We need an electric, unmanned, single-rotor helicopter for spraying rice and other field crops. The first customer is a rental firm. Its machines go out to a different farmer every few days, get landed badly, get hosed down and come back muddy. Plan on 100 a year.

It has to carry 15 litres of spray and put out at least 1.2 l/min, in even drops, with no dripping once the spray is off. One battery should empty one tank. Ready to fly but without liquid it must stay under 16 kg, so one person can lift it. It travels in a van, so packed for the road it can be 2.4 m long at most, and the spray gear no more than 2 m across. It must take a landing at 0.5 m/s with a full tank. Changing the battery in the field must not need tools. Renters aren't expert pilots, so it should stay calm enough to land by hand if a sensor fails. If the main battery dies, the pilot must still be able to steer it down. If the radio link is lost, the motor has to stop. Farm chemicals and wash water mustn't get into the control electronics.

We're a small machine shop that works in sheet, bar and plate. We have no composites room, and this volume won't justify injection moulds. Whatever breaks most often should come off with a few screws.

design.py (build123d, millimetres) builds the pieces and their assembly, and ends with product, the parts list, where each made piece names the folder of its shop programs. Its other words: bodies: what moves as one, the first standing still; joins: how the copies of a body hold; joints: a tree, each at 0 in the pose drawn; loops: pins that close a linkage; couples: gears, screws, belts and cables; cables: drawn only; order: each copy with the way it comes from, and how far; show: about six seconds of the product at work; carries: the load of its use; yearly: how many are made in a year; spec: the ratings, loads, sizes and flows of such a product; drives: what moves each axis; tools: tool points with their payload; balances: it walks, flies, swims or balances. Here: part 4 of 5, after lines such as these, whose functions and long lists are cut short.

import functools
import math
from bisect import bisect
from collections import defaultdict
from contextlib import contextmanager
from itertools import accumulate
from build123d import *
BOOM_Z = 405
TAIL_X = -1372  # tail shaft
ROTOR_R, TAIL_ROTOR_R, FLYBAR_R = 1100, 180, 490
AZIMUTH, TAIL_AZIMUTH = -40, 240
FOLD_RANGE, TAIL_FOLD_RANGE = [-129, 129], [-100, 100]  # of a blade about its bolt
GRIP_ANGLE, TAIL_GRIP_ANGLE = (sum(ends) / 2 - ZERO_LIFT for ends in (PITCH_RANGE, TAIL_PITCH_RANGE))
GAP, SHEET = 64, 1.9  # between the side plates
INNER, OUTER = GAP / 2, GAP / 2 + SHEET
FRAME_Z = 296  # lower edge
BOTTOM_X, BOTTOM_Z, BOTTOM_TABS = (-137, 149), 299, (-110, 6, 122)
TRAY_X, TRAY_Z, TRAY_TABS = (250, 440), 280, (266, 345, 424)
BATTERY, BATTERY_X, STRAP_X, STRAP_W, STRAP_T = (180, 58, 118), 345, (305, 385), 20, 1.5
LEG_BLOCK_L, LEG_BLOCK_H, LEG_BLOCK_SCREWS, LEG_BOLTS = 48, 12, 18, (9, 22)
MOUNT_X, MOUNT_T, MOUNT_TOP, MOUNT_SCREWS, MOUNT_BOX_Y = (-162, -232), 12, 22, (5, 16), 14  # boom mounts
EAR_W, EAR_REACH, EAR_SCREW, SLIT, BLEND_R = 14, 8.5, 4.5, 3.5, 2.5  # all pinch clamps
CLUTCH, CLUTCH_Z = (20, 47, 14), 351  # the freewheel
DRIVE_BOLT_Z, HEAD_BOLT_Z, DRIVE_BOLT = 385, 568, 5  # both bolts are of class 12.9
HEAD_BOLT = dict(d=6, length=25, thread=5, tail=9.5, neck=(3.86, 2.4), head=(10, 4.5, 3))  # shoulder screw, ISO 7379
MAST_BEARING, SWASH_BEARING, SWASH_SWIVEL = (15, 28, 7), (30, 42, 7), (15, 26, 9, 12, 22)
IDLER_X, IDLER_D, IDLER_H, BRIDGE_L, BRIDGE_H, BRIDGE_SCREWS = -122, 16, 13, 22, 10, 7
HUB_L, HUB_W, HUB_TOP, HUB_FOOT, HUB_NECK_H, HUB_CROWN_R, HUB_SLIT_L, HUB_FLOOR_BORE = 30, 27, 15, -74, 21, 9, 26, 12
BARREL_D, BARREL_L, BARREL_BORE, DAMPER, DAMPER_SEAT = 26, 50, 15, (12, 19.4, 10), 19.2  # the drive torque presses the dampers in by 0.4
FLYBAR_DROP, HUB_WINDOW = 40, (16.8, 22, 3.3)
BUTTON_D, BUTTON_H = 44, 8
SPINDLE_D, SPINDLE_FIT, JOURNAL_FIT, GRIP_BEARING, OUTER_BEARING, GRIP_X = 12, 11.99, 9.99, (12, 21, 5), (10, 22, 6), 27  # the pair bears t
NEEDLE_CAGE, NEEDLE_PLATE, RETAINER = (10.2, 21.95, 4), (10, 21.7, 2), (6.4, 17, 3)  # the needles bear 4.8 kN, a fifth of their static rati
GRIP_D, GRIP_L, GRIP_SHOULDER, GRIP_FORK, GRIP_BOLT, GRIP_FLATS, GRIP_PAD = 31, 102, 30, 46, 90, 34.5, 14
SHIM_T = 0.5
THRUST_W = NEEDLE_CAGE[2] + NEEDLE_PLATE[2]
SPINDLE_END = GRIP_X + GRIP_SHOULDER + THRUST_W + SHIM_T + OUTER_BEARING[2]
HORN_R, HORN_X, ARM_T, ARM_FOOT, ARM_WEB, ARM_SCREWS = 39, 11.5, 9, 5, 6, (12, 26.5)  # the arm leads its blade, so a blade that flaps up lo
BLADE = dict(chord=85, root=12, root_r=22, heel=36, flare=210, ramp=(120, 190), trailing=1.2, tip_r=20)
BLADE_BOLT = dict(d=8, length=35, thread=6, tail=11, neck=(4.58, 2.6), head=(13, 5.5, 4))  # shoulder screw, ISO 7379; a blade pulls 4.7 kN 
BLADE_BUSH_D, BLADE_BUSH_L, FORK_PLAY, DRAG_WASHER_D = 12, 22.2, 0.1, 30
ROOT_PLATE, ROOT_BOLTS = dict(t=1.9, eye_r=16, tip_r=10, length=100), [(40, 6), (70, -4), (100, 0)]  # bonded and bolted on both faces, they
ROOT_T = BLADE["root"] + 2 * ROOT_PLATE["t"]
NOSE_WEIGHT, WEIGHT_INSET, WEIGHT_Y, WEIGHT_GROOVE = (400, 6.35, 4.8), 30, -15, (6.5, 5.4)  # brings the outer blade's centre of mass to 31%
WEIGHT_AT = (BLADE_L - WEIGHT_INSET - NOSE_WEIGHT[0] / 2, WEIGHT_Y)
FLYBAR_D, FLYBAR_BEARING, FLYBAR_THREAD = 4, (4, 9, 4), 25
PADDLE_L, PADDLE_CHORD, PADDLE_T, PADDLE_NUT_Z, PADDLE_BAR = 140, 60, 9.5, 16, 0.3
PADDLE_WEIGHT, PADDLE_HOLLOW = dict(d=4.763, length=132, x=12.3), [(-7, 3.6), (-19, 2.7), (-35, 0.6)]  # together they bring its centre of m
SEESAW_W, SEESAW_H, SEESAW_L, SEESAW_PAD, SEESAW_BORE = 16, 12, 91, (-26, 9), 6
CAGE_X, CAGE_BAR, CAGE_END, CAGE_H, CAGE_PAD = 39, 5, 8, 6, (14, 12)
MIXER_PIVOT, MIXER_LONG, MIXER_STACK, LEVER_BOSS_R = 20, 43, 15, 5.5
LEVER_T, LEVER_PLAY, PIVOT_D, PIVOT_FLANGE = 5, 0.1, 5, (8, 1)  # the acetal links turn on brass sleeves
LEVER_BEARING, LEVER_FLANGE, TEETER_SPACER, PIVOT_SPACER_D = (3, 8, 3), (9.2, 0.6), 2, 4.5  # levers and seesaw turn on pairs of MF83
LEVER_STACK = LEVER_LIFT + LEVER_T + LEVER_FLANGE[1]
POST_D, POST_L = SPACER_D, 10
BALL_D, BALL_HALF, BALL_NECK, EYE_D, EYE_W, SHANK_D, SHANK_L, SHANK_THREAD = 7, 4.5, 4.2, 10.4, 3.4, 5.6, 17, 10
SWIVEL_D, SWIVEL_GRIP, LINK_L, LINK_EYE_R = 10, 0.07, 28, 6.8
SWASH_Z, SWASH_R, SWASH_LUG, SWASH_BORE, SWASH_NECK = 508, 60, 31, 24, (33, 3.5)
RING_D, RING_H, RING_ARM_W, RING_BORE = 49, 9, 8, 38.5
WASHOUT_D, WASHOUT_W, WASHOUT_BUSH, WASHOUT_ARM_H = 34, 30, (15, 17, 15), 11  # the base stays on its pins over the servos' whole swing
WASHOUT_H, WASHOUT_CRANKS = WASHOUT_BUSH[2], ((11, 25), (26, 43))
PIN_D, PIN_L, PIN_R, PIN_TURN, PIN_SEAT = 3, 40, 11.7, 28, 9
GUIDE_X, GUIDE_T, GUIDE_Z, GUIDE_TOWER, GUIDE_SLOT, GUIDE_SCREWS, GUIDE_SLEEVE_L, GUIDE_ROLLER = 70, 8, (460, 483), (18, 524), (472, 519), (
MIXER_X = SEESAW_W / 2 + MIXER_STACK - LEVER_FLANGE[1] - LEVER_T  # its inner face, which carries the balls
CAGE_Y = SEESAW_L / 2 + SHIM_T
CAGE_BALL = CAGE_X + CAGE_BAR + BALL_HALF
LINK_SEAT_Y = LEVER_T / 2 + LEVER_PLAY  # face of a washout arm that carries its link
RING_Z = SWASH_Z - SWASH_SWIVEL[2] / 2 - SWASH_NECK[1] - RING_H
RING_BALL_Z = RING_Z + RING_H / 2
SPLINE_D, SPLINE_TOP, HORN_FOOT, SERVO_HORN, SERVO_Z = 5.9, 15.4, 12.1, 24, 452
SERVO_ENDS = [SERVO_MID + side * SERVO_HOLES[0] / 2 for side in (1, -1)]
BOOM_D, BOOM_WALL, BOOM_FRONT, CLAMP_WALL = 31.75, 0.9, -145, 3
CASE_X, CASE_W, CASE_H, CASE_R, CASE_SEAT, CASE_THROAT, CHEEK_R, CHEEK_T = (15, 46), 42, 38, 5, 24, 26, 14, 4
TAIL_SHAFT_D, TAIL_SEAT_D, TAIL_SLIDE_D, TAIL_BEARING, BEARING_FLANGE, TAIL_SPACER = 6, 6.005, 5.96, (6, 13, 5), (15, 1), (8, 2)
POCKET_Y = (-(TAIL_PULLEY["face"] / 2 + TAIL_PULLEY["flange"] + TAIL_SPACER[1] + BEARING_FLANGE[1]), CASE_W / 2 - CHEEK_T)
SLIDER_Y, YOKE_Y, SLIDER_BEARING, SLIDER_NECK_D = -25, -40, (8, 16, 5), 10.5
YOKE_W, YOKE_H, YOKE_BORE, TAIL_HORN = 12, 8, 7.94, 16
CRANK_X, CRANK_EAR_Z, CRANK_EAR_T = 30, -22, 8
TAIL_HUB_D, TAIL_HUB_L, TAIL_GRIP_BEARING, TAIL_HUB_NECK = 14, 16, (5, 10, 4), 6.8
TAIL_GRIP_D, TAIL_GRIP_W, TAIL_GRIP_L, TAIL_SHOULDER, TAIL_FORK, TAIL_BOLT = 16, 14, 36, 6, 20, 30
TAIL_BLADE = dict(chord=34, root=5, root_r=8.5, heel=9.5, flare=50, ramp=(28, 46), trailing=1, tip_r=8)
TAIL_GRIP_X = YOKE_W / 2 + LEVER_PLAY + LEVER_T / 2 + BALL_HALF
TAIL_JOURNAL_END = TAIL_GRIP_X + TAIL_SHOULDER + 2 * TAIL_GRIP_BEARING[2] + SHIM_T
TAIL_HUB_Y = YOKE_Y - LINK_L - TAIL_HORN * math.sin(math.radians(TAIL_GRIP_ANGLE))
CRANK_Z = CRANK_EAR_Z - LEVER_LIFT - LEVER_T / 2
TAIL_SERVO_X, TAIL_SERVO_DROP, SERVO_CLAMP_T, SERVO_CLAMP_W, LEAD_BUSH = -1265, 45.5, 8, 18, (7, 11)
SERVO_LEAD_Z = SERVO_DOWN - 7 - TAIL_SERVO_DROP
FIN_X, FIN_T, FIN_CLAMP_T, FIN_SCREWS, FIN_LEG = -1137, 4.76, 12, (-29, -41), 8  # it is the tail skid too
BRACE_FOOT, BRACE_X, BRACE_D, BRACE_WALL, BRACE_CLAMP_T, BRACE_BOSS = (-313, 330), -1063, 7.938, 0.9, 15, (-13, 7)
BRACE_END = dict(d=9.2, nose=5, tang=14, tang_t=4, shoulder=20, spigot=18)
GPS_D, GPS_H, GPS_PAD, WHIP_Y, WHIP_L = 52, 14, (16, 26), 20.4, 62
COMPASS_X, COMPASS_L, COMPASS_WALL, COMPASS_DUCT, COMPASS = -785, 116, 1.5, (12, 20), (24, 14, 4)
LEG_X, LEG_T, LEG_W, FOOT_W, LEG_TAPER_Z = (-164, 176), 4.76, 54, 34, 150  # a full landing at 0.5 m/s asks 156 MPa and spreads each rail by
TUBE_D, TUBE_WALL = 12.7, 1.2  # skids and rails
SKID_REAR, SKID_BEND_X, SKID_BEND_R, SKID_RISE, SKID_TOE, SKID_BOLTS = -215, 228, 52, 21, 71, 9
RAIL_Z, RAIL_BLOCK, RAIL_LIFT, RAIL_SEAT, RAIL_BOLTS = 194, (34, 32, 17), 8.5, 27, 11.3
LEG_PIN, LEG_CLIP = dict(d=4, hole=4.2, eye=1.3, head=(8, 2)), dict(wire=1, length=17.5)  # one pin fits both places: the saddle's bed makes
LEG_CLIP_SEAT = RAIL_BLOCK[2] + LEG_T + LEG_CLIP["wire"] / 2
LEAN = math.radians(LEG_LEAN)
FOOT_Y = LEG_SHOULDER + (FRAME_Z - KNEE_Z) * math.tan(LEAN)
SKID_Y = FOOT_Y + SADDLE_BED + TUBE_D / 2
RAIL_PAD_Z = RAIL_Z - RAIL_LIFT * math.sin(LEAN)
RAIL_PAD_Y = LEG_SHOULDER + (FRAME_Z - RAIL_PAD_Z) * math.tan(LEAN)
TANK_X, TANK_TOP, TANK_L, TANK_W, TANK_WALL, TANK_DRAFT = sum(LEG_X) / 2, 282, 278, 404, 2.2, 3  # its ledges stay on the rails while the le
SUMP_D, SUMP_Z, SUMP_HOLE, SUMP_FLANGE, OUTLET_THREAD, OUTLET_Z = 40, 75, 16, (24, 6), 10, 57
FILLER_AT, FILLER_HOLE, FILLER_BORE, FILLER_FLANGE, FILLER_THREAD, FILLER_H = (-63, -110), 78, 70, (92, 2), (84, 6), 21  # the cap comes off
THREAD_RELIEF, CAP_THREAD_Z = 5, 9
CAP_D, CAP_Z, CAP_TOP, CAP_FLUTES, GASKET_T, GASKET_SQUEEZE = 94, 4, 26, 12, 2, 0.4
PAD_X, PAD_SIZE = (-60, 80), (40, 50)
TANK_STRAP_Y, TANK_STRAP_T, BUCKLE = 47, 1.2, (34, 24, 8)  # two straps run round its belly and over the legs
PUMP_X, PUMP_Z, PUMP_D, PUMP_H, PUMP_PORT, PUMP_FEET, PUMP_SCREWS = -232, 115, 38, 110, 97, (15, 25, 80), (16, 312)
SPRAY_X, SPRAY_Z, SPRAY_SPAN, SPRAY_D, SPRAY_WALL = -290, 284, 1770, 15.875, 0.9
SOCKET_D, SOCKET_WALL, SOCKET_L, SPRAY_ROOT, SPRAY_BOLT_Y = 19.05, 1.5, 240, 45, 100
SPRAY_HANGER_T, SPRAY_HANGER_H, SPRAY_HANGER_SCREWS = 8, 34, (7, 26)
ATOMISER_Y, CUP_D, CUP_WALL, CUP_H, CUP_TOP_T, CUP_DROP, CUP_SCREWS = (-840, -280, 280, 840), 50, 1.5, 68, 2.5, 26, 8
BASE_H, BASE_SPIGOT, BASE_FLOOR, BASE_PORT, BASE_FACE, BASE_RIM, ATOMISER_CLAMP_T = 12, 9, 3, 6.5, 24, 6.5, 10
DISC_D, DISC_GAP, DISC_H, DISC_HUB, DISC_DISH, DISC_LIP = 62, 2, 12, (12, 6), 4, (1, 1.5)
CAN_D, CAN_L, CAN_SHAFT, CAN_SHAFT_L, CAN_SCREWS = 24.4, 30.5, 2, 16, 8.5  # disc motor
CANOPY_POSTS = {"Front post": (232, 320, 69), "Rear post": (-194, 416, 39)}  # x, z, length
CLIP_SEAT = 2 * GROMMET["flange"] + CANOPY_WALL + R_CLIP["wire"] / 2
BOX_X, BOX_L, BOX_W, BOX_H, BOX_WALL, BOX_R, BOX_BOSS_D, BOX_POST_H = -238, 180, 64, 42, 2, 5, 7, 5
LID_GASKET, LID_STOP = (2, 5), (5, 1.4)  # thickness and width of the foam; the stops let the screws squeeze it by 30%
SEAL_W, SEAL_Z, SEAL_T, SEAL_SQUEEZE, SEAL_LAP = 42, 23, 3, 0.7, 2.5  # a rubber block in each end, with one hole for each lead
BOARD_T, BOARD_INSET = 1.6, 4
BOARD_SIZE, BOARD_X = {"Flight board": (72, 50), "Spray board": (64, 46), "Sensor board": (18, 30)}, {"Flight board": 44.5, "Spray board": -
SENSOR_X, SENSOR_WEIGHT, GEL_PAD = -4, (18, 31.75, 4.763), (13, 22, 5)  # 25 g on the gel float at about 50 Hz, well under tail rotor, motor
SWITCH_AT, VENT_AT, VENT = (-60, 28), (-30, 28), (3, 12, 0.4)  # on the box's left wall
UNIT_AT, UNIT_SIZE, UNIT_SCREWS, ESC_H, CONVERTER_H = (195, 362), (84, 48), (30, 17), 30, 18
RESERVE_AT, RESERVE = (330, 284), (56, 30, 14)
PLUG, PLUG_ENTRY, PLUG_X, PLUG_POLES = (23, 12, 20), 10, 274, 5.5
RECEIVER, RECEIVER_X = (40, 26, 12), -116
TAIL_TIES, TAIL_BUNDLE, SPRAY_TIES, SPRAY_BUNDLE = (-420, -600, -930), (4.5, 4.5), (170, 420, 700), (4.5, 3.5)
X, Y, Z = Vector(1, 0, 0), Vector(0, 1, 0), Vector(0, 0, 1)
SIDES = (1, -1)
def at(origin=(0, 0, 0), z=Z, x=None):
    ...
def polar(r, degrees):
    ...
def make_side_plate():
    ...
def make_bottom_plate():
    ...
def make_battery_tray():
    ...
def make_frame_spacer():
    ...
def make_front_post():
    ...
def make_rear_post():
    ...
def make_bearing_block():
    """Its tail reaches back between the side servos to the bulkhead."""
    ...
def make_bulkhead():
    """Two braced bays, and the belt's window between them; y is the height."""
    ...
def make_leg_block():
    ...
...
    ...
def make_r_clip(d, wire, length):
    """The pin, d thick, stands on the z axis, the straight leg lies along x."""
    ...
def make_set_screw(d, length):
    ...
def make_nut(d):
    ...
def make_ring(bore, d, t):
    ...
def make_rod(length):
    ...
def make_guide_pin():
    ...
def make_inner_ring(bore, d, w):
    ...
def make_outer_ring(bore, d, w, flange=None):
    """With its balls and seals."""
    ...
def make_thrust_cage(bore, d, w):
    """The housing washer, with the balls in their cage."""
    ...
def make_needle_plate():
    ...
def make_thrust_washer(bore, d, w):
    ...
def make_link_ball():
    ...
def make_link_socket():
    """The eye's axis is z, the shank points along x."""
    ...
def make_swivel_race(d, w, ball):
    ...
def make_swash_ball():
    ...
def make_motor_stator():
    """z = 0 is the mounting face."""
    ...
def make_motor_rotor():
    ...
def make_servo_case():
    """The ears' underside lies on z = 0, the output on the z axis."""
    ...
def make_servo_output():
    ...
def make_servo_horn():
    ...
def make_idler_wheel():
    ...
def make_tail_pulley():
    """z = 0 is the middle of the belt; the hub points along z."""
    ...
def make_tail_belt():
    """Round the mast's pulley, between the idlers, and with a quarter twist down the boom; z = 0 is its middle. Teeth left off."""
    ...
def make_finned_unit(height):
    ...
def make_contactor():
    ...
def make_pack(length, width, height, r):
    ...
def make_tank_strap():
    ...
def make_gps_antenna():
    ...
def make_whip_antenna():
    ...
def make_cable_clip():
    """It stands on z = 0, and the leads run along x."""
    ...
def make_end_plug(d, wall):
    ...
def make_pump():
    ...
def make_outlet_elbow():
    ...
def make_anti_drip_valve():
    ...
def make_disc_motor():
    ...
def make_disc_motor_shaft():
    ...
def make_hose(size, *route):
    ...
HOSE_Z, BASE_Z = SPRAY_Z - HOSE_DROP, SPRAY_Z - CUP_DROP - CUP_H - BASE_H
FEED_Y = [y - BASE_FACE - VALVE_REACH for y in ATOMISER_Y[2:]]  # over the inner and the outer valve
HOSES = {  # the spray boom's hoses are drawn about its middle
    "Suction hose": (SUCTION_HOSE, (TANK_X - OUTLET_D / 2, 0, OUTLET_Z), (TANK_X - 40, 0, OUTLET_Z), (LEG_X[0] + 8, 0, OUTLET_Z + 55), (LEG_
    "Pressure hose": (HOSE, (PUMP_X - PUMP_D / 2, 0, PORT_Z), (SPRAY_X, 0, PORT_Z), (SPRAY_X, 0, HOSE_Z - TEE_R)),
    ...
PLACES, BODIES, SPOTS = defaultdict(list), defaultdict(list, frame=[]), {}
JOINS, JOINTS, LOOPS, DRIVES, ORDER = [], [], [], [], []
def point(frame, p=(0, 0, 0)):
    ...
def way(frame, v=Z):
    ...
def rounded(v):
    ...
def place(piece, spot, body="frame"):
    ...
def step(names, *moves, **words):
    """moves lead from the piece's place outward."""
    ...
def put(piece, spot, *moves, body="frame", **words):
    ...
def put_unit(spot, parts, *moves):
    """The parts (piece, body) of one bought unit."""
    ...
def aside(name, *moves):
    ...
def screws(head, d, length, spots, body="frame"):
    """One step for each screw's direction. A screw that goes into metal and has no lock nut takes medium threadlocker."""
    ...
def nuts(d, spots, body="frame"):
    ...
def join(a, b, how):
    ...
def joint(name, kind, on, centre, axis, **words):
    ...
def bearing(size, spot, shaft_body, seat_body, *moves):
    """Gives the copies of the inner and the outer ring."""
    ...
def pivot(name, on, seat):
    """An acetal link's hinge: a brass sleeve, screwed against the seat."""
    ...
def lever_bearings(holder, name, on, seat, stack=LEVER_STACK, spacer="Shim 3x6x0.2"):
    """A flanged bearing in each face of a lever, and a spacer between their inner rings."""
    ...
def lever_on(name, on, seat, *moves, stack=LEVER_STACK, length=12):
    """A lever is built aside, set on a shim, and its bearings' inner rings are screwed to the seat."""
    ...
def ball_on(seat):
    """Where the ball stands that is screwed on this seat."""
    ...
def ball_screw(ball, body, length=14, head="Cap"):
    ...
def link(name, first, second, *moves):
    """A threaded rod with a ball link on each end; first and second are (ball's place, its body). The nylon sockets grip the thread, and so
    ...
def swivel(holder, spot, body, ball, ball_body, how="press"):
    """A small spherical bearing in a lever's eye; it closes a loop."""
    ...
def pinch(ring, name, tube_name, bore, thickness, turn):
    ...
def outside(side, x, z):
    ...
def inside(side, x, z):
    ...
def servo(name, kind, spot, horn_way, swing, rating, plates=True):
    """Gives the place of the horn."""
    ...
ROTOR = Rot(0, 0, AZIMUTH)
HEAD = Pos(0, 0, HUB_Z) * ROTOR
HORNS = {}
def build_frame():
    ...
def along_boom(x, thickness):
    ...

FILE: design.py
def build_tail():
    case_at, rear = Pos(TAIL_X, 0, BOOM_Z), BOOM_FRONT - BOOM_L
    with aside("boom", -X * (BOOM_L + 100)):
        boom = put("Tail boom", at((rear, 0, BOOM_Z), X, Y))
        sleeve = put("Compass sleeve", at((COMPASS_X, 0, BOOM_Z), X, Y), X * (BOOM_FRONT - COMPASS_X + 10))
        join(sleeve, boom, "glue")
        compass = put("Compass", at((COMPASS_X + COMPASS_L / 2, BOOM_D / 2 + 0.15 + COMPASS_DUCT[0] + COMPASS_WALL, BOOM_Z), -Y, X), X * COMPASS_L)
        join(compass, sleeve, "glue")
        clamps = [("Brace clamp", BRACE_X, BRACE_CLAMP_T, 180), ("Fin clamp", FIN_X, FIN_CLAMP_T, 0), *[("Servo clamp", TAIL_SERVO_X + end, SERVO_CLAMP_T, 0) for end in SERVO_ENDS]]
        for piece, x, thickness, turn in clamps:
            spot = along_boom(x, thickness)
            pinch(spot, put(piece, spot, X * (rear - x - 20)), boom, BOOM_D, thickness, turn)
        join(put("Lead bush", along_boom(TAIL_SERVO_X + SERVO_ENDS[0], SERVO_CLAMP_T) * Pos(0, SERVO_LEAD_Z, 0), X * 12), "Servo clamp-1", "press")
        with aside("tail case", -X * 40):
            case = put("Tail case", case_at)
            for y, out in ((POCKET_Y[0] + BEARING_FLANGE[1], -Y), (POCKET_Y[1] - BEARING_FLANGE[1], Y)):
                join(bearing("F686", case_at * at((0, y, 0), out), "tail rotor", "frame", -out * 7, -X * 40)[1], case, "glue")
        screws("Cap", 3, EAR_W, [case_at * at((x, -EAR_W / 2, CASE_SCREW_Z), -Y) for x in CASE_SCREWS])
        join(case, boom, "clamp")
        screws("Button", 3, 8, [case_at * at((CASE_X[1] - CASE_SEAT / 2, CASE_W / 2, 0), Y)])
    disc = case_at * at((0, TAIL_HUB_Y, 0), Y, X) * Rot(0, 0, -TAIL_AZIMUTH)  # z is the way of the thrust
    pulley, screw_r = case_at * at(z=Y, x=way(disc, Y)), TAIL_SHAFT_D / 2 - TAIL_FLAT[0] + 4
    put("Tail pulley", pulley, -X * 40, body="tail rotor")
    for y in (POCKET_Y[0] + BEARING_FLANGE[1], POCKET_Y[1] - BEARING_FLANGE[1] - TAIL_SPACER[1]):
        put("Tail spacer", case_at * at((0, y, 0), Y), Z * 30, body="tail rotor")
    shaft = put("Tail shaft", at((TAIL_X, CASE_W / 2, BOOM_Z), -Y, way(disc, Y)), -Y * 60, body="tail rotor")
    for k in (1, 2):
        join(f"Bearing F686 inner ring-{k}", shaft, "press")
    screws("Set", 3, 4, [pulley * at((screw_r, 0, PULLEY_SCREW_Y), X)], "tail rotor")
    joint("tail rotor", "hinge", "frame", point(case_at), -Y)
    screws("Set", 3, 6, [Pos(MOUNT_X[0], 0, BOOM_Z + MOUNT_TOP - 2)])
    for k, x in enumerate(MOUNT_X, 1):
        pinch(along_boom(x, MOUNT_T), f"Boom mount-{k}", boom, BOOM_D, MOUNT_T, 180)

    yoke = disc * Pos(0, 0, YOKE_Y - TAIL_HUB_Y)
    ring = case_at * at((0, SLIDER_Y, 0), -Y, X)
    grips = [disc * Rot(0, 0, 180 * k) * Rot(-TAIL_GRIP_ANGLE, 0, 0) * at((TAIL_GRIP_X, 0, 0), X, Y) for k in range(2)]
    horn_balls = [ball_on(grip * at((-TAIL_HORN, 0, 0), -Z)) for grip in grips]
    with aside("slider", -Y * 70):
        housing = put("Slider ring", ring, body="slider ring")
        inner, outer = bearing("688", ring * Pos(0, 0, -SLIDER_BEARING[2] / 2), "tail slider", "slider ring", Y * 12)
        sleeve = put("Slider sleeve", yoke, Y * 30, body="tail slider")
        join(outer, housing, "glue")
        join(inner, sleeve, "press")
        join(put("Tail yoke", yoke, -Y * 25, body="tail slider"), sleeve, "glue")
        for k, ball in enumerate(horn_balls):
            seat, name = yoke * Rot(0, 0, 180 * k) * at((YOKE_W / 2, -TAIL_HORN, 0), X), f"tail link {k + 1}"
            middle = point(seat, (0, 0, LEVER_PLAY + LEVER_T / 2))
            spot = at(middle, way(seat), point(ball) - middle)
            with aside(name, way(seat) * 15):
                swivel(put("Radius link", spot, body=name), spot * Pos(LINK_L, 0, 0), name, ball, f"tail pitch {k + 1}")
            pivot(name, "tail slider", seat)
    joint("tail slider", "slide", "tail rotor", point(yoke), Y)
    joint("slider ring", "hinge", "tail slider", point(ring), Y)
    with aside("tail head", -Y * 20):
        hub = put("Tail hub", disc * at(z=X, x=Y), body="tail rotor")
        w = TAIL_GRIP_BEARING[2]
        for k, grip in enumerate(grips):
            name, out = f"tail pitch {k + 1}", way(grip)
            with aside(f"tail grip {k + 1}", out * 25):
                holder = put("Tail grip", grip, body=name)
                inner, outer = bearing("MR105", grip, "tail rotor", name, -out * 10)
            join(outer, holder, "glue")
            join(inner, hub, "press")
            put_unit(grip * Pos(0, 0, TAIL_SHOULDER), [("Tail thrust cage", name), ("Tail thrust washer", "tail rotor")], out * 40)
            put("Shim 5x7", grip * Pos(0, 0, TAIL_SHOULDER + w), out * 40, body="tail rotor")
            join(bearing("MR105", grip * Pos(0, 0, TAIL_SHOULDER + w + SHIM_T), "tail rotor", name, out * 40)[1], holder, "glue")
            end = grip * Pos(0, 0, TAIL_JOURNAL_END - TAIL_GRIP_X)
            put("Washer M3", end, out * 30, body="tail rotor")
            screws("Cap", 3, 8, [end * Pos(0, 0, WASHERS[3][2])], "tail rotor")
            joint(name, "hinge", "tail rotor", point(grip, (0, 0, TAIL_SHOULDER)), -out)  # the tail servo runs it through TAIL_PITCH_RANGE
    screws("Set", 4, 4, [disc * at((0, screw_r, 0), Y)], "tail rotor")
    for k, (grip, ball) in enumerate(zip(grips, horn_balls)):
        name, bolt = f"tail pitch {k + 1}", grip * at((0, 0, TAIL_BOLT), Y, Z)
        ball_screw(ball, name)
        with aside(f"tail blade {k + 1}", way(grip) * 30):
            wing = put("Tail blade", bolt * Pos(0, 0, -TAIL_BLADE["root"] / 2), body=f"tail fold {k + 1}")
            plates = [put("Tail root plate", bolt * Rot(turn, 0, 0) * Pos(0, 0, TAIL_BLADE["root"] / 2), way(bolt * Rot(turn, 0, 0)) * 10, body=f"tail fold {k + 1}") for turn in (0, 180)]
        for plate in plates:
            join(plate, wing, "glue")
        screws("Cap", 3, 20, [bolt * Pos(0, 0, TAIL_GRIP_W / 2)], name)
        nuts(3, [bolt * at((0, 0, -TAIL_GRIP_W / 2), -Z)], name)
        joint(f"tail fold {k + 1}", "hinge", name, point(bolt), way(bolt), range=TAIL_FOLD_RANGE, holds_by=[f"Tail grip-{k + 1}", plates[0]])

    crank, ring_ball = case_at * Pos(CRANK_X, SLIDER_Y, CRANK_Z), ball_on(case_at * at((0, SLIDER_Y, CRANK_Z + BALL_HALF), -Z))
    seat = case_at * at((CRANK_X, SLIDER_Y, CRANK_EAR_Z), -Z)
    with lever_on("bellcrank", "frame", seat, -Z * 20):
        holder = put("Bellcrank", crank, body="bellcrank")
        lever_bearings(holder, "bellcrank", "frame", seat)
        swivel(holder, crank * Pos(-CRANK_X, 0, 0), "bellcrank", ring_ball, "slider ring", "glue")
    ball_screw(ring_ball, "slider ring")
    horn = servo("tail servo", "Tail", at((TAIL_SERVO_X, 0, BOOM_Z - TAIL_SERVO_DROP), -Z, X), Y, 25, dict(rated=0.5, peak=1.4, speed=750), plates=False)
    post = crank * at((0, SERVO_HORN - SLIDER_Y, -LEVER_T / 2), -Z)
    put("Link post", post, -Z * 15, body="bellcrank")
    first, second = ball_on(horn * at((SERVO_HORN, 0, HORN_FOOT), -Z)), ball_on(post * Pos(0, 0, POST_L))
    link("tail rod", (first, "tail servo"), (second, "bellcrank"), Y * 30)
    ball_screw(first, "tail servo")
    ball_screw(second, "bellcrank", 25)

    put("Fin", at((FIN_X, FIN_T / 2, BOOM_Z), -Y, X), -Y * 20)
    screws("Button", 3, 12, [at((FIN_X, -FIN_T / 2, BOOM_Z + z), -Y) for z in FIN_SCREWS])
    put("Frame spacer", inside(1, *BRACE_FOOT), -X * 30)
    for side in SIDES:
        y = side * (OUTER + BRACE_END["tang_t"] / 2)
        eyes = Vector(BRACE_FOOT[0], y, BRACE_FOOT[1]), Vector(BRACE_X, y, BOOM_Z)
        along = (eyes[1] - eyes[0]).normalized()
        put("Brace spacer", at((BRACE_X, side * (OUTER - POST_L), BOOM_Z), side * Y), side * Y * 20)
        with aside("left brace" if side > 0 else "right brace", side * Y * 30):
            brace = put("Brace", at(eyes[0] + along * BRACE_END["shoulder"], along))
            for eye, inward in zip(eyes, (along, -along)):
                join(put("Brace end", at(eye, inward, Y), -inward * 25), brace, "glue")
        for eye, length in zip(eyes, (14, 20)):
            screws("Cap", 4, length, [at(eye + side * Y * BRACE_END["tang_t"] / 2, side * Y)])
        put("Radio antenna", at((BRACE_X, side * WHIP_Y, BOOM_Z + BRACE_BOSS[0]), -Z), -Z * 10)
    put("GPS antenna", Pos(BRACE_X, 0, BOOM_Z + GPS_PAD[1]), Z * 12)


def build_head():
    swash, lower = Pos(0, 0, SWASH_Z) * ROTOR, Pos(0, 0, RING_Z)
    with aside("swashplate", Z * 100):
        ring = put("Upper swash ring", swash, body="swash tilt")
        join(put_unit(swash, [("Swash race", "swash tilt"), ("Swash ball", "swash lift")], Z * 15)[0], ring, "glue")
        with aside("lower ring", -Z * 15):
            housing = put("Lower swash ring", lower, body="lower ring")
            inner, outer = bearing("6806", lower * Pos(0, 0, RING_H - SWASH_BEARING[2]), "swash tilt", "lower ring", Z * 12)
        join(outer, housing, "glue")
        join(inner, ring, "glue")
    joint("swash lift", "slide", "rotor", point(swash), Z)
    joint("swash tilt", "ball", "swash lift", point(swash), Z)
    joint("lower ring", "hinge", "swash tilt", (0, 0, RING_BALL_Z), Z)
    for k, name in enumerate(("front servo", "left servo", "right servo")):
        seat = HORNS[name] * Pos(SERVO_HORN, 0, HORN_FOOT + LEVER_T)
        upper = ball_on(Rot(0, 0, 120 * k) * at((SWASH_R - BALL_HALF, 0, RING_BALL_Z), X))
        if k == 0:
            put("Link post", seat, -Y * 2, Z * 16, -Y * 18, Z * 80, body=name)
            seat = seat * Pos(0, 0, POST_L)
        link(name.replace("servo", "rod"), (ball_on(seat), name), (upper, "lower ring"), *([way(seat) * 30] if k else [-Y * 14, Z * 80]))
        ball_screw(ball_on(seat), name, 14 if k else 25)
        if k == 0:
            put("Guide sleeve", upper * Pos(0, 0, BALL_HALF), X * 25, body="lower ring")
            centre = Vector(GUIDE_X + GUIDE_T / 2, 0, RING_BALL_Z)
            put("Guide roller", at(centre - X * GUIDE_ROLLER[1] / 2, X), X * 15, body="guide roller")
            joint("guide roller", "turn-slide", "lower ring", centre, X)
            end = upper * Pos(0, 0, BALL_HALF + GUIDE_SLEEVE_L)
            put("Washer M3", end, X * 10, body="lower ring")
            screws("Cap", 3, 30, [end * Pos(0, 0, WASHERS[3][2])], "lower ring")
            LOOPS.append({"type": "slot", "between": ["frame", "guide roller"], "at": rounded(centre), "axis": [1, 0, 0], "along": [0, 0, 1]})
        else:
            ball_screw(upper, "lower ring")

    halves = [Rot(0, 0, 180 * k) for k in range(2)]
    washout = swash * Pos(0, 0, LINK_L)
    lugs = [ball_on(swash * half * seat) for half in halves for seat in (at((SWASH_LUG, BALL_HALF, 0), -Y), at((0, SWASH_LUG - BALL_HALF, 0), Y))]
    with aside("washout", Z * 90):
        base = put("Washout base", washout, body="washout")
        join(put("Washout bush", washout * Pos(0, 0, -WASHOUT_H / 2), Z * 20, body="washout"), base, "press")
        for k, half in enumerate(halves):
            frame, arm, name = washout * half, f"washout arm {k + 1}", f"radius link {k + 1}"
            flat, seat = frame * at((0, WASHOUT_W / 2, 0), Y), frame * at((SWASH_LUG, LINK_SEAT_Y, 0), -Y, -Z)
            spot = seat * Pos(0, 0, LINK_SEAT_Y)
            with lever_on(arm, "washout", flat, way(flat) * 40):
                lever_bearings(put("Washout arm", frame, body=arm), arm, "washout", flat)
                with aside(name, way(seat) * 15):
                    swivel(put("Radius link", spot, body=name), spot * Pos(LINK_L, 0, 0), name, lugs[2 * k], "swash tilt")
                pivot(name, arm, seat)
    joint("washout", "slide", "rotor", point(washout), Z)
    for ball in lugs[::2]:
        ball_screw(ball, "swash tilt")

    bar = HEAD * Pos(0, 0, -FLYBAR_DROP)
    grips = [HEAD * half * Rot(-GRIP_ANGLE, 0, 0) * Pos(GRIP_X, 0, 0) for half in halves]
    with aside("head", Z * 130):
        hub = put("Hub", HEAD, body="rotor")
        for side in SIDES:
            join(put("Guide pin", HEAD * at((*polar(side * PIN_R, PIN_TURN), HUB_FOOT + PIN_SEAT), -Z), -Z * 15, body="rotor"), hub, "press")
        put("Spindle", HEAD * at(z=X), way(HEAD, X) * 100, body="rotor")
        for k, (half, frame) in enumerate(zip(halves, grips)):
            name, out, grip = f"pitch {k + 1}", way(frame, X), frame * at(z=X, x=-Y)
            put("Damper", HEAD * half * at((BARREL_L / 2 - DAMPER[2], 0, 0), X), out * 60, body="rotor")
            put("Spindle spacer", HEAD * half * at((BARREL_L / 2, 0, 0), X), out * 50, body="rotor")
            with aside(f"grip {k + 1}", out * 50):
                holder = put("Grip", grip, body=name)
                join(bearing("6801", grip, "rotor", name, -out * 10)[1], holder, "glue")
            put_unit(grip * Pos(0, 0, GRIP_SHOULDER), [("Grip thrust cage", name), ("Grip thrust washer", "rotor")], out * GRIP_L)
            put("Shim 10x16", grip * Pos(0, 0, GRIP_SHOULDER + THRUST_W), out * GRIP_L, body="rotor")
            join(bearing("6900", grip * Pos(0, 0, GRIP_SHOULDER + THRUST_W + SHIM_T), "rotor", name, out * GRIP_L)[1], holder, "glue")
            end = grip * Pos(0, 0, SPINDLE_END - GRIP_X)
            put("Retaining washer", end, out * GRIP_L, body="rotor")
            put("Cap screw M6x12", end * Pos(0, 0, RETAINER[2]), out * GRIP_L, body="rotor")  # class 12.9, set with thread lock
            joint(name, "hinge", "rotor", point(grip, (0, 0, GRIP_SHOULDER)), -out)  # the cyclic servos run it through PITCH_RANGE
        with aside("seesaw", way(bar, Y) * 70):
            seesaw = put("Seesaw", bar, body="teeter")
            for half in halves:
                spot = bar * half * at((0, SEESAW_L / 2 - FLYBAR_BEARING[2], 0), Y)
                join(bearing("684", spot, "feather", "teeter", way(spot) * 10)[1], seesaw, "glue")
        for half in halves:
            seat = bar * half * at((SEESAW_W / 2, 0, 0), X)
            put("Teeter spacer", seat, way(seat) * 15, body="teeter")
            end = seat * Pos(0, 0, TEETER_SPACER + LEVER_BEARING[2])
            join(bearing("MF83", end * at(z=-Z), "teeter", "rotor", way(seat) * 15)[1], hub, "glue")
            screws("Button", 3, 10, [end], "teeter")
        joint("teeter", "hinge", "rotor", point(bar), way(bar, X), range=[-10, 10], holds_by="load")  # the paddles fly it
        for k, half in enumerate(halves):
            frame, name, seat, arm = bar * half, f"mixer {k + 1}", bar * half * at((SEESAW_W / 2, -MIXER_PIVOT, 0), X), grips[k] * Rot(180, 0, 0)
            short, long = (ball_on(frame * at((MIXER_X, y, 0), -X)) for y in (-HORN_R, MIXER_LONG - MIXER_PIVOT))
            horn = ball_on(arm * at((HORN_X - GRIP_X, HORN_R, 0), -X))
            with lever_on(name, "teeter", seat, way(seat) * 60, stack=MIXER_STACK, length=20):
                lever_bearings(put("Mixer", frame * at((MIXER_X, -MIXER_PIVOT, 0), -X, -Y), body=name), name, "teeter", seat, MIXER_STACK, "Mixer spacer")
                link(f"pitch rod {k + 1}", (short, name), (horn, f"pitch {k + 1}"), way(seat) * -25)
                link(f"swash rod {k + 1}", (long, name), (lugs[2 * k + 1], "swash tilt"), way(seat) * -25)
                for ball in (short, long):
                    ball_screw(ball, name, head="Button")
            put("Pitch arm", arm, way(arm, Y) * 40, body=f"pitch {k + 1}")
            screws("Cap", 3, 10, [arm * at((x, GRIP_PAD + ARM_FOOT, 0), Y) for x in ARM_SCREWS], f"pitch {k + 1}")
            ball_screw(horn, f"pitch {k + 1}")
            put("Shim 4x7", frame * at((0, SEESAW_L / 2, 0), Y), way(frame, Y) * 10, body="feather")
        put("Flybar cage", bar, -Z * 110, body="feather")
        rod = put("Flybar", bar * at(z=Y), way(bar, Y) * (FLYBAR_END + 70), body="feather")
        screws("Set", 3, 4, [bar * at((0, side * (CAGE_Y + CAGE_END / 2), up * CAGE_PAD[1] / 2), up * Z) for side in SIDES for up in SIDES], "feather")
        joint("feather", "hinge", "teeter", point(bar), way(bar, Y))
        put("Head button", HEAD * Pos(0, 0, HUB_TOP), Z * 10, body="rotor")
        screws("Cap", 4, 10, [HEAD * Pos(0, 0, HUB_TOP + BUTTON_H / 2)], "rotor")
    put("Head bolt", ROTOR * at((0, -HUB_W / 2, HEAD_BOLT_Z), -Y), way(ROTOR, -Y) * 40, body="rotor")
    nuts(HEAD_BOLT["thread"], [ROTOR * at((0, HUB_W / 2, HEAD_BOLT_Z), Y)], "rotor")
    join(hub, "Mast-1", "clamp")
    for k, half in enumerate(halves):
        ball_screw(lugs[2 * k + 1], "swash tilt")
        first, second = ball_on(washout * half * at((-CAGE_BALL, BALL_HALF, 0), -Y)), ball_on(bar * half * at((-CAGE_X - CAGE_BAR, 0, 0), -X))
        link(f"cage rod {k + 1}", (first, f"washout arm {k + 1}"), (second, "feather"), way(second) * 25)
        ball_screw(first, f"washout arm {k + 1}")
        ball_screw(second, "feather")
        root = bar * half * at((0, FLYBAR_R - PADDLE_L, 0), Y, X)
        put("Lock nut M4", root * at(z=-Z), way(root) * 35, body="feather")  # jams the paddle at its angle
        with aside(f"paddle {k + 1}", way(root) * 30):
            paddle = put("Paddle", root, body="feather")
            join(put("Paddle weight", root * Pos(PADDLE_WEIGHT["x"], 0, 0), way(root) * -PADDLE_L, body="feather"), paddle, "glue")
            put("Lock nut M4", root * at((0, 0, PADDLE_NUT_Z), Z, Y), way(root, Y) * 12, body="feather")
    return grips


def build_gear():
    def pin(spot):
        """The clip is pushed on along x."""
        name = put("Leg pin", spot, way(spot) * 30)
        clip = spot * Pos(0, 0, -LEG_CLIP_SEAT) * Rot(0 if way(spot, Y).Z > 0 else 180, 0, 0)  # its loop stands up, out of the mud
        join(put("Leg clip", clip, way(spot, X) * -20), name, "snap")
    for x in LEG_X:
        put("Leg", Pos(x, 0, 0), -Z * 60)
        screws("Cap", 4, 12, [at((x + sx * LEG_BOLTS[0], sy * LEG_BOLTS[1], FRAME_Z - LEG_T), -Z) for sx in SIDES for sy in SIDES])
    for side in SIDES:
        for x in LEG_X:
            put("Skid saddle", at((x, side * FOOT_Y, TUBE_D / 2), X, -side * Z), side * Y * 15)
        spot = Pos(0, side * SKID_Y, TUBE_D / 2)
        with aside("left skid" if side > 0 else "right skid", side * Y * 30):
            skid = put("Skid", spot)
            for end, out in ((Vector(SKID_REAR, 0, 0), -X), (SKID_KNEE + SKID_WAY * SKID_TOE, SKID_WAY)):
                join(put("Skid plug", spot * at(end, out), out * 15), skid, "press")
        for x in LEG_X:
            for end in SIDES:
                pin(at((x + end * SKID_BOLTS, side * (SKID_Y + TUBE_D / 2), TUBE_D / 2), side * Y, -end * X))
    with aside("tank", -Z * 320):
        tank, filler = put("Tank", Pos(TANK_X, 0, 0)), Pos(*FILLER_AT, TANK_TOP)
        join(put("Filler neck", filler, Z * 15), tank, "weld")  # spin-welded
        join(put("Sump fitting", Pos(TANK_X, 0, SUMP_Z), -Z * 15), tank, "weld")  # spin-welded
        put("Outlet elbow", at((TANK_X, 0, SUMP_Z - SUMP_FLANGE[1]), -Z, -X), -Z * 15)
        put("Cap gasket", filler * Pos(0, 0, FILLER_H - GASKET_SQUEEZE / 2), Z * 10)
        put("Tank cap", filler, Z * 25, body="filler cap")
    pitch = FILLER_THREAD[1]
    joint("filler cap", "screw", "frame", point(filler), Z, pitch=pitch, range=[0, 360 * (FILLER_H - CAP_THREAD_Z) / pitch], comes_out=True, holds_by=["Cap gasket-1", "Tank cap-1"])
    for side in SIDES:
        normal = Vector(0, side * math.cos(LEAN), math.sin(LEAN))
        blocks = [at((x, side * RAIL_PAD_Y, RAIL_PAD_Z), normal, inward) for x, inward in zip(LEG_X, (X, -X))]
        with aside("left rail" if side > 0 else "right rail", side * Y * 40):
            put("Tank rail", at(point(blocks[0], (RAIL_BLOCK[0] / 2 - RAIL_SEAT, 0, RAIL_LIFT)), X))
            for block in blocks:
                put("Rail block", block, way(block, -X) * 35)
        for block in blocks:
            for y in SIDES:
                pin(block * Pos(0, y * RAIL_BOLTS, RAIL_BLOCK[2]))
        strap = put("Tank strap", Pos(TANK_X, side * TANK_STRAP_Y, 0), in_place="tied")
        for piece in (tank, "Leg-1", "Leg-2"):
            join(strap, piece, "tie")


def build_sprayer():
    pump = put("Pump", Pos(PUMP_X, 0, PUMP_Z), -Z * 120)
    screws("Button", 3, 8, [at((PUMP_X + x, INNER, PUMP_Z + z), Y) for x, z in PUMP_HOLES])
    socket = put("Boom socket", at((SPRAY_X, -SOCKET_L / 2, SPRAY_Z), Y, X), -Y * SOCKET_L)
    for k in (1, 2):
        pinch(SPOTS[f"Spray hanger-{k}"], f"Spray hanger-{k}", socket, SOCKET_D, SPRAY_HANGER_T, 90)
    valves = {}
    for side, half in ((1, Pos(SPRAY_X, 0, 0)), (-1, Pos(SPRAY_X, 0, 0) * Rot(0, 0, 180))):
        boom = put("Spray boom", half * at((0, SPRAY_ROOT, SPRAY_Z), Y, X), side * Y * 90)
        screws("Button", 4, 25, [at((SPRAY_X - SOCKET_D / 2, side * SPRAY_BOLT_Y, SPRAY_Z), -X)])
        nuts(4, [at((SPRAY_X + SOCKET_D / 2, side * SPRAY_BOLT_Y, SPRAY_Z), X)])
        for y in ATOMISER_Y[2:]:
            name, base = f"disc {ATOMISER_Y.index(side * y) + 1}", half * Pos(0, y, BASE_Z) * Rot(0, 0, 180)
            cup, ring, motor = base * Pos(0, 0, BASE_H), base * at((0, ATOMISER_CLAMP_T / 2, SPRAY_Z - BASE_Z), -Y, X), base * Pos(0, 0, BASE_FLOOR)
            with aside(f"atomiser of {name}", side * Y * (SPRAY_SPAN / 2 - y + 40)):
                put("Atomiser base", base)
                by = put_unit(motor, [("Disc motor", "frame"), ("Disc motor shaft", name)], Z * 40)
                screws("Cap", 2.5, 6, [base * at((x * CAN_SCREWS, 0, 0), -Z) for x in SIDES])
                disc = base * Pos(0, 0, -DISC_GAP - DISC_H)
                put("Atomiser disc", disc, -Z * 15, body=name)
                screws("Set", 3, 4, [disc * at((CAN_SHAFT / 2 + 4, 0, DISC_HUB[1] / 2), X)], name)
                valves[side, y] = put("Anti-drip valve", base * at((0, BASE_FACE, BASE_PORT), Y, Z), way(base, Y) * 10)
                with aside(f"cup of {name}", Z * 40):
                    put("Atomiser cup", cup)
                    clamp = put("Atomiser clamp", ring, Z * 10)
                    screws("Button", 3, 8, [cup * at((x * CUP_SCREWS, 0, CUP_H - CUP_TOP_T), -Z) for x in SIDES])
                screws("Button", 3, 8, [cup * at((x * CUP_D / 2, 0, BASE_SPIGOT / 2), x * X) for x in SIDES])
            pinch(ring, clamp, boom, SPRAY_D, ATOMISER_CLAMP_T, 0)
            joint(name, "hinge", "frame", point(motor), Z)
            DRIVES.append({"joint": name, "by": by, "rated": 0.008, "peak": 0.04, "speed": 36000})  # 0.63 l/min take 0.0063 N m at 6000 rpm
        join(put("Boom plug", half * at((0, SPRAY_SPAN / 2, SPRAY_Z), Y), side * Y * 15), boom, "press")

    def hose(piece, spot, *ends):
        name = put(piece, spot, in_place="threaded")
        for end in ends:
            join(name, end, "press")  # pushed over the barbs
        return name

    hose("Suction hose", Pos(), "Outlet elbow-1", pump)
    middle = []
    for side, half in ((1, Pos(SPRAY_X, 0, 0)), (-1, Pos(SPRAY_X, 0, 0) * Rot(0, 0, 180))):
        outer = hose("Outer hose", half, valves[side, ATOMISER_Y[3]])
        tee = put("Hose tee", half * Pos(0, FEED_Y[0], HOSE_Z), -side * Y * 12)
        join(tee, outer, "press")
        hose("Inner hose", half, tee, valves[side, ATOMISER_Y[2]])
        run = hose("Middle hose", half, tee, *middle)
        if not middle:
            middle.append(put("Hose tee", Pos(SPRAY_X, 0, HOSE_Z), -Y * 12))
            join(*middle, run, "press")
    hose("Pressure hose", Pos(), pump, *middle)


BOX_Z, BATTERY_Z = BOOM_Z + MOUNT_TOP, TRAY_Z + SHEET
BOARD_Z, SENSOR_Z = BOX_Z + BOX_WALL + BOX_POST_H, BOX_Z + BOX_WALL + GEL_PAD[2] + SENSOR_WEIGHT[2]


def build_electrics():
    box = Pos(BOX_X, 0, BOX_Z)
    with aside("controller box", Z * 60):
        case = put("Controller box", box)
        join(put("Vent", box * at((VENT_AT[0], BOX_W / 2, VENT_AT[1]), Y), Y * 10), case, "glue")
    screws("Button", 3, 8, [box * Pos(x, y, BOX_WALL) for x, y in BOX_SCREWS])
    for board, x0 in BOARD_X.items():
        put(board, Pos(BOX_X + x0, 0, BOARD_Z), Z * 50)
        step([place("Tapping screw", Pos(BOX_X + x0 + x, y, BOARD_Z + BOARD_T)) for x, y in BOARD_HOLES[board]], Z * 45)
    with aside("sensor", Z * 50):
        pad = put("Gel pad", box * Pos(SENSOR_X, 0, BOX_WALL))
        weight = put("Sensor weight", Pos(BOX_X + SENSOR_X, 0, SENSOR_Z - SENSOR_WEIGHT[2]), Z * 10)
        sensor = put("Sensor board", Pos(BOX_X + SENSOR_X, 0, SENSOR_Z), Z * 10)
    for pair in ((pad, case), (weight, pad), (sensor, weight)):
        join(*pair, "glue")
    for end, seal in zip(SIDES, ("Front seal", "Rear seal")):
        put(seal, box * at((end * SEAL_X - SEAL_T / 2, 0, 0), X, Y), Z * 25)
    panel = box * at((SWITCH_AT[0], BOX_W / 2, SWITCH_AT[1]), Y, X)
    put("Arming switch", panel, -Y * 20, Z * 30)
    put("Switch nut", panel, Y * 16)
    lid = box * Pos(0, 0, BOX_H + LID_STOP[1])
    put("Lid gasket", box * Pos(0, 0, BOX_H + (LID_STOP[1] - LID_GASKET[0]) / 2), Z * 15)
    put("Controller lid", lid, Z * 15)
    step([place("Lid screw", lid * Pos(x, y, BOX_WALL)) for x, y in LID_HOLES], Z * 12)
    battery = put("Battery", Pos(BATTERY_X, 0, BATTERY_Z), Z * 150)
    for x in STRAP_X:
        strap = put("Battery strap", Pos(x, 0, TRAY_Z), in_place="tied")
        join(strap, battery, "tie")  # it closes by hook and loop
        join(strap, "Battery tray-1", "tie")
    join(put("Power plug", Pos(PLUG_X, 0, BATTERY_Z + BATTERY[2]), Z * 15), battery, "press")  # its sprung contacts hold it, and a hand pulls it out
    for x in TAIL_TIES:
        join(put("Tail tie", along_boom(x, 0), in_place="tied"), "Tail boom-1", "tie")
    for k, side in enumerate(SIDES, 1):
        for y in SPRAY_TIES:
            join(put("Spray tie", at((SPRAY_X, side * y, SPRAY_Z), Y, side * X), in_place="tied"), f"Spray boom-{k}", "tie")

def finish(grips):
    for k, frame in enumerate(grips):
        name, fold, bolt = f"pitch {k + 1}", f"fold {k + 1}", frame * Pos(GRIP_BOLT, 0, 0)
        with aside(f"blade {k + 1}", way(frame, X) * 60):
            root = bolt * Pos(0, 0, -BLADE["root"] / 2)
            wing = put("Main blade", root, body=fold)
            join(put("Nose weight", root * Pos(*WEIGHT_AT, WEIGHT_GROOVE[1] - NOSE_WEIGHT[2] / 2), way(root) * -10, body=fold), wing, "glue")
            plates = [put("Root plate", bolt * Pos(0, 0, z), way(bolt) * math.copysign(10, z), body=fold) for z in (BLADE["root"] / 2, -ROOT_T / 2)]
            sleeve = put("Blade bush", bolt * Pos(0, 0, -BLADE_BUSH_L / 2), way(root) * 25, body=fold)
            for piece in (*plates, sleeve):
                join(piece, wing, "glue")  # epoxy
            screws("Button", 4, 22, [bolt * Pos(x, y, ROOT_T / 2) for x, y in ROOT_BOLTS], fold)
            nuts(4, [bolt * at((x, y, -ROOT_T / 2), -Z) for x, y in ROOT_BOLTS], fold)
            washers = [put("Drag washer", face, way(face) * 10, body=fold) for face in (bolt * at((0, 0, side * ROOT_T / 2), side * Z) for side in SIDES)]
        over, under = (bolt * at((0, 0, side * GRIP_FLATS / 2), side * Z) for side in SIDES)
        put("Washer M8", over, way(over) * 15, body=name)
        put("Blade bolt", over * Pos(0, 0, WASHERS[8][2]), way(over) * 50, body=name)  # its shoulder ends inside the lower cheek
        put("Washer M6", under, way(under) * 15, body=name)
        nuts(BLADE_BOLT["thread"], [under * Pos(0, 0, WASHERS[6][2])], name)
        joint(fold, "hinge", name, point(bolt), way(bolt), range=FOLD_RANGE, holds_by=[f"Grip-{k + 1}", washers[0]])  # the bolt draws the fork on the washers; it lags in flight and folds for carrying
    posts = [outside(side, x, z) * Pos(0, 0, length) for side in SIDES for x, z, length in CANOPY_POSTS.values()]
    with aside("canopy", X * 720):
        halves = [put("Left canopy", Pos()), put("Right canopy", Pos(), -Y * 30)]
        join(*halves, "glue")
        for k, post in enumerate(posts):
            join(put("Grommet", post, way(post) * 10), halves[k // 2], "snap")
    for post in posts:
        pin = put("Canopy pin", post, way(post) * 20)  # it takes threadlocker and stays in its post
        join(put("R-clip", post * Pos(0, 0, CLIP_SEAT), way(post, X) * -30), pin, "snap")


build_frame()
build_tail()
GRIPS = build_head()
build_gear()
build_sprayer()
build_electrics()
finish(GRIPS)


def copies(piece, shape):
    return [spot * shape for spot in PLACES[piece]]


def depth(body):
    """How many joints lie between a body and the frame."""
    return 0 if body == "frame" else 1 + depth(next(j["on"] for j in JOINTS if j["moves"] == body))


if __name__ == "__main__":
    assembly = Compound(children=[
        *copies("Side plate", make_side_plate()),  # Side plate
        *copies("Cable clip", make_cable_clip()),  # Cable clip
        *copies("Front post", make_front_post()),  # Front post
        *copies("Button screw M4x10", make_screw("Button", 4, 10)),  # Button screw M4x10
        *copies("Rear post", make_rear_post()),  # Rear post
        *copies("Speed controller", make_finned_unit(ESC_H)),  # Speed controller
        *copies("Button screw M3x8", make_screw("Button", 3, 8)),  # Button screw M3x8
        *copies("Cyclic servo case", make_servo_case()),  # Cyclic servo case
        *copies("Cyclic servo output", make_servo_output()),  # Cyclic servo output
        *copies("Nut plate", make_nut_plate()),  # Nut plate
        *copies("Cap screw M3x10", make_screw("Cap", 3, 10)),  # Cap screw M3x10
        *copies("Servo horn", make_servo_horn()),  # Servo horn
        *copies("Button screw M3x6", make_screw("Button", 3, 6)),  # Button screw M3x6
        *copies("Spray hanger", make_spray_hanger()),  # Spray hanger
        *copies("Pump hanger", make_pump_hanger()),  # Pump hanger
        *copies("Button screw M4x12", make_screw("Button", 4, 12)),  # Button screw M4x12
        *copies("Lock nut M4", make_nut(4)),  # Lock nut M4
        *copies("Bearing block", make_bearing_block()),  # Bearing block
        *copies("Bearing 6902 inner ring", make_inner_ring(*MAST_BEARING)),  # Bearing 6902 inner ring
        *copies("Bearing 6902 outer ring", make_outer_ring(*MAST_BEARING)),  # Bearing 6902 outer ring
        *copies("Bulkhead", make_bulkhead()),  # Bulkhead
        *copies("Clutch sleeve", make_clutch_sleeve()),  # Clutch sleeve
        *copies("Gear hub", make_gear_hub()),  # Gear hub
        *copies("Clutch inner ring", make_inner_ring(*CLUTCH)),  # Clutch inner ring
        *copies("Clutch outer ring", make_outer_ring(*CLUTCH)),  # Clutch outer ring
        *copies("Main gear", make_main_gear()),  # Main gear
        *copies("Drive pulley", make_drive_pulley()),  # Drive pulley
        *copies("Idler bridge", make_idler_bridge()),  # Idler bridge
        *copies("Idler sleeve", make_ring(4.1, 7, IDLER_H)),  # Idler sleeve
        *copies("Idler wheel", make_idler_wheel()),  # Idler wheel
        *copies("Button screw M4x20", make_screw("Button", 4, 20)),  # Button screw M4x20
        *copies("Boom mount", make_boom_mount()),  # Boom mount
        *copies("Tail belt", make_tail_belt()),  # Tail belt
        *copies("Mast", make_mast()),  # Mast
        *copies("Mast circlip", make_circlip()),  # Mast circlip
        *copies("Cap screw M5x30", make_screw("Cap", 5, 30)),  # Cap screw M5x30
        *copies("Mast collar", make_mast_collar()),  # Mast collar
        *copies("Set screw M4x5", make_set_screw(4, 5)),  # Set screw M4x5
        *copies("Motor stator", make_motor_stator()),  # Motor stator
        *copies("Motor rotor", make_motor_rotor()),  # Motor rotor
        *copies("Pinion", make_pinion()),  # Pinion
        *copies("Set screw M4x4", make_set_screw(4, 4)),  # Set screw M4x4
        *copies("Motor mount", make_motor_mount()),  # Motor mount
        *copies("Cap screw M4x16", make_screw("Cap", 4, 16)),  # Cap screw M4x16
        *copies("Swash guide", make_swash_guide()),  # Swash guide
        *copies("Leg block", make_leg_block()),  # Leg block
        *copies("Bottom plate", make_bottom_plate()),  # Bottom plate
        *copies("Receiver", make_pack(*RECEIVER, 1.5)),  # Receiver
        *copies("Tank pad", make_pack(*PAD_SIZE, BOTTOM_Z - TANK_TOP + 1, 1)),  # Tank pad
        *copies("Battery tray", make_battery_tray()),  # Battery tray
        *copies("Frame spacer", make_frame_spacer()),  # Frame spacer
        *copies("Converter", make_finned_unit(CONVERTER_H)),  # Converter
        *copies("Contactor", make_contactor()),  # Contactor
        *copies("Reserve battery", make_pack(*RESERVE, 2)),  # Reserve battery
        *copies("Tail boom", make_tail_boom()),  # Tail boom
        *copies("Compass sleeve", make_compass_sleeve()),  # Compass sleeve
        *copies("Compass", make_pack(*COMPASS, 1)),  # Compass
        *copies("Brace clamp", make_brace_clamp()),  # Brace clamp
        *copies("Cap screw M3x14", make_screw("Cap", 3, 14)),  # Cap screw M3x14
        *copies("Fin clamp", make_fin_clamp()),  # Fin clamp
        *copies("Servo clamp", make_servo_clamp()),  # Servo clamp
        *copies("Lead bush", make_ring(LEAD_BUSH[0], LEAD_BUSH[1] + 0.2, SERVO_CLAMP_T)),  # Lead bush
        *copies("Tail case", make_tail_case()),  # Tail case
        *copies("Bearing F686 inner ring", make_inner_ring(*TAIL_BEARING)),  # Bearing F686 inner ring
        *copies("Bearing F686 outer ring", make_outer_ring(*TAIL_BEARING, BEARING_FLANGE)),  # Bearing F686 outer ring
        *copies("Tail pulley", make_tail_pulley()),  # Tail pulley
        *copies("Tail spacer", make_tail_spacer()),  # Tail spacer
        *copies("Tail shaft", make_tail_shaft()),  # Tail shaft
        *copies("Set screw M3x4", make_set_screw(3, 4)),  # Set screw M3x4
        *copies("Slider ring", make_slider_ring()),  # Slider ring
        *copies("Bearing 688 inner ring", make_inner_ring(*SLIDER_BEARING)),  # Bearing 688 inner ring
        *copies("Bearing 688 outer ring", make_outer_ring(*SLIDER_BEARING)),  # Bearing 688 outer ring
        *copies("Slider sleeve", make_slider_sleeve()),  # Slider sleeve
        *copies("Tail yoke", make_tail_yoke()),  # Tail yoke
        *copies("Radius link", make_radius_link()),  # Radius link
        *copies("Swivel race", make_swivel_race(SWIVEL_D, EYE_W, BALL_D)),  # Swivel race
        *copies("Swivel ball", make_link_ball()),  # Swivel ball
        *copies("Pivot sleeve", make_pivot_sleeve()),  # Pivot sleeve
        *copies("Button screw M3x12", make_screw("Button", 3, 12)),  # Button screw M3x12
        *copies("Tail hub", make_tail_hub()),  # Tail hub
        *copies("Tail grip", make_tail_grip()),  # Tail grip
        *copies("Bearing MR105 inner ring", make_inner_ring(*TAIL_GRIP_BEARING)),  # Bearing MR105 inner ring
        *copies("Bearing MR105 outer ring", make_outer_ring(*TAIL_GRIP_BEARING)),  # Bearing MR105 outer ring
        *copies("Tail thrust cage", make_thrust_cage(*TAIL_GRIP_BEARING)),  # Tail thrust cage
        *copies("Tail thrust washer", make_thrust_washer(*TAIL_GRIP_BEARING)),  # Tail thrust washer
        *copies("Shim 5x7", make_ring(5.1, 7, SHIM_T)),  # Shim 5x7
        *copies("Washer M3", make_ring(*WASHERS[3])),  # Washer M3
        *copies("Cap screw M3x8", make_screw("Cap", 3, 8)),  # Cap screw M3x8
        *copies("Tail blade", make_tail_blade()),  # Tail blade
        *copies("Tail root plate", make_tail_root_plate()),  # Tail root plate
        *copies("Cap screw M3x20", make_screw("Cap", 3, 20)),  # Cap screw M3x20
        *copies("Lock nut M3", make_nut(3)),  # Lock nut M3
        *copies("Bellcrank", make_bellcrank()),  # Bellcrank
        *copies("Shim 3x6x0.5", make_ring(3.05, 6, SHIM_T)),  # Shim 3x6x0.5
        *copies("Shim 3x6x0.2", make_ring(3.05, 6, LEVER_STACK - SHIM_T - 2 * LEVER_BEARING[2])),  # Shim 3x6x0.2
        *copies("Bearing MF83 inner ring", make_inner_ring(*LEVER_BEARING)),  # Bearing MF83 inner ring
        *copies("Bearing MF83 outer ring", make_outer_ring(*LEVER_BEARING, LEVER_FLANGE)),  # Bearing MF83 outer ring
        *copies("Tail servo case", make_servo_case()),  # Tail servo case
        *copies("Tail servo output", make_servo_output()),  # Tail servo output
        *copies("Link post", make_link_post()),  # Link post
        *copies("Link rod M3x60", make_rod(60)),  # Link rod M3x60
        *copies("Ball link socket", make_link_socket()),  # Ball link socket
        *copies("Ball link ball", make_link_ball()),  # Ball link ball
        *copies("Cap screw M3x25", make_screw("Cap", 3, 25)),  # Cap screw M3x25
        *copies("Fin", make_fin()),  # Fin
        *copies("Brace spacer", make_brace_spacer()),  # Brace spacer
        *copies("Brace", make_brace()),  # Brace
        *copies("Brace end", make_brace_end()),  # Brace end
        *copies("Cap screw M4x14", make_screw("Cap", 4, 14)),  # Cap screw M4x14
        *copies("Cap screw M4x20", make_screw("Cap", 4, 20)),  # Cap screw M4x20
        *copies("Radio antenna", make_whip_antenna()),  # Radio antenna
        *copies("GPS antenna", make_gps_antenna()),  # GPS antenna
        *copies("Upper swash ring", make_upper_swash_ring()),  # Upper swash ring
        *copies("Swash race", make_swivel_race(*SWASH_SWIVEL[1:3], SWASH_SWIVEL[4])),  # Swash race
        *copies("Swash ball", make_swash_ball()),  # Swash ball
        *copies("Lower swash ring", make_lower_swash_ring()),  # Lower swash ring
        *copies("Bearing 6806 inner ring", make_inner_ring(*SWASH_BEARING)),  # Bearing 6806 inner ring
        *copies("Bearing 6806 outer ring", make_outer_ring(*SWASH_BEARING)),  # Bearing 6806 outer ring
        *copies("Link rod M3x25", make_rod(25)),  # Link rod M3x25
        *copies("Guide sleeve", make_guide_sleeve()),  # Guide sleeve
        *copies("Guide roller", make_guide_roller()),  # Guide roller
        *copies("Cap screw M3x30", make_screw("Cap", 3, 30)),  # Cap screw M3x30
        *copies("Washout base", make_washout_base()),  # Washout base
        *copies("Washout bush", make_ring(*WASHOUT_BUSH)),  # Washout bush
        *copies("Washout arm", make_washout_arm()),  # Washout arm
        *copies("Hub", make_hub()),  # Hub
        *copies("Guide pin", make_guide_pin()),  # Guide pin
        *copies("Spindle", make_spindle()),  # Spindle
        *copies("Damper", make_ring(*DAMPER)),  # Damper
        *copies("Spindle spacer", make_spindle_spacer()),  # Spindle spacer
        *copies("Grip", make_grip()),  # Grip
        *copies("Bearing 6801 inner ring", make_inner_ring(*GRIP_BEARING)),  # Bearing 6801 inner ring
        *copies("Bearing 6801 outer ring", make_outer_ring(*GRIP_BEARING)),  # Bearing 6801 outer ring
        *copies("Pitch arm", make_pitch_arm()),  # Pitch arm
        *copies("Grip thrust cage", make_ring(*NEEDLE_CAGE)),  # Grip thrust cage
        *copies("Grip thrust washer", make_needle_plate()),  # Grip thrust washer
        *copies("Shim 10x16", make_ring(10.1, 16, SHIM_T)),  # Shim 10x16
        *copies("Bearing 6900 inner ring", make_inner_ring(*OUTER_BEARING)),  # Bearing 6900 inner ring
        *copies("Bearing 6900 outer ring", make_outer_ring(*OUTER_BEARING)),  # Bearing 6900 outer ring
        *copies("Retaining washer", make_ring(*RETAINER)),  # Retaining washer
        *copies("Cap screw M6x12", make_screw("Cap", 6, 12)),  # Cap screw M6x12
        *copies("Seesaw", make_seesaw()),  # Seesaw
        *copies("Bearing 684 inner ring", make_inner_ring(*FLYBAR_BEARING)),  # Bearing 684 inner ring
        *copies("Bearing 684 outer ring", make_outer_ring(*FLYBAR_BEARING)),  # Bearing 684 outer ring
        *copies("Mixer", make_mixer()),  # Mixer
        *copies("Teeter spacer", make_teeter_spacer()),  # Teeter spacer
        *copies("Button screw M3x10", make_screw("Button", 3, 10)),  # Button screw M3x10
        *copies("Mixer spacer", make_mixer_spacer()),  # Mixer spacer
        *copies("Button screw M3x14", make_screw("Button", 3, 14)),  # Button screw M3x14
        *copies("Button screw M3x20", make_screw("Button", 3, 20)),  # Button screw M3x20
        *copies("Link rod M3x20", make_rod(20)),  # Link rod M3x20
        *copies("Link rod M3x65", make_rod(65)),  # Link rod M3x65
        *copies("Shim 4x7", make_ring(4.1, 7, SHIM_T)),  # Shim 4x7
        *copies("Flybar cage", make_flybar_cage()),  # Flybar cage
        *copies("Flybar", make_flybar()),  # Flybar
        *copies("Head button", make_head_button()),  # Head button
        *copies("Cap screw M4x10", make_screw("Cap", 4, 10)),  # Cap screw M4x10
        *copies("Head bolt", make_shoulder_screw(**HEAD_BOLT)),  # Head bolt
        *copies("Lock nut M5", make_nut(5)),  # Lock nut M5
        *copies("Link rod M3x40", make_rod(40)),  # Link rod M3x40
        *copies("Paddle", make_paddle()),  # Paddle
        *copies("Paddle weight", make_paddle_weight()),  # Paddle weight
        *copies("Leg", make_leg()),  # Leg
        *copies("Cap screw M4x12", make_screw("Cap", 4, 12)),  # Cap screw M4x12
        *copies("Skid saddle", make_skid_saddle()),  # Skid saddle
        *copies("Skid", make_skid()),  # Skid
        *copies("Skid plug", make_end_plug(TUBE_D, TUBE_WALL)),  # Skid plug
        *copies("Leg pin", make_leg_pin()),  # Leg pin
        *copies("Leg clip", make_r_clip(LEG_PIN["d"], **LEG_CLIP)),  # Leg clip
        *copies("Tank", make_tank()),  # Tank
        *copies("Filler neck", make_filler_neck()),  # Filler neck
        *copies("Sump fitting", make_sump_fitting()),  # Sump fitting
        *copies("Outlet elbow", make_outlet_elbow()),  # Outlet elbow
        *copies("Cap gasket", make_cap_gasket()),  # Cap gasket
        *copies("Tank cap", make_tank_cap()),  # Tank cap
        *copies("Tank rail", make_tank_rail()),  # Tank rail
        *copies("Rail block", make_rail_block()),  # Rail block
        *copies("Tank strap", make_tank_strap()),  # Tank strap
        *copies("Pump", make_pump()),  # Pump
        *copies("Boom socket", make_boom_socket()),  # Boom socket
        *copies("Spray boom", make_spray_boom()),  # Spray boom
        *copies("Button screw M4x25", make_screw("Button", 4, 25)),  # Button screw M4x25
        *copies("Atomiser base", make_atomiser_base()),  # Atomiser base
        *copies("Disc motor", make_disc_motor()),  # Disc motor
        *copies("Disc motor shaft", make_disc_motor_shaft()),  # Disc motor shaft
        *copies("Cap screw M2.5x6", make_screw("Cap", 2.5, 6)),  # Cap screw M2.5x6
        *copies("Atomiser disc", make_atomiser_disc()),  # Atomiser disc
        *copies("Set screw M3x6", make_set_screw(3, 6)),  # Set screw M3x6
        *copies("Anti-drip valve", make_anti_drip_valve()),  # Anti-drip valve
        *copies("Atomiser cup", make_atomiser_cup()),  # Atomiser cup
        *copies("Atomiser clamp", make_atomiser_clamp()),  # Atomiser clamp
        *copies("Boom plug", make_end_plug(SPRAY_D, SPRAY_WALL)),  # Boom plug
        *copies("Suction hose", make_hose(*HOSES["Suction hose"])),  # Suction hose
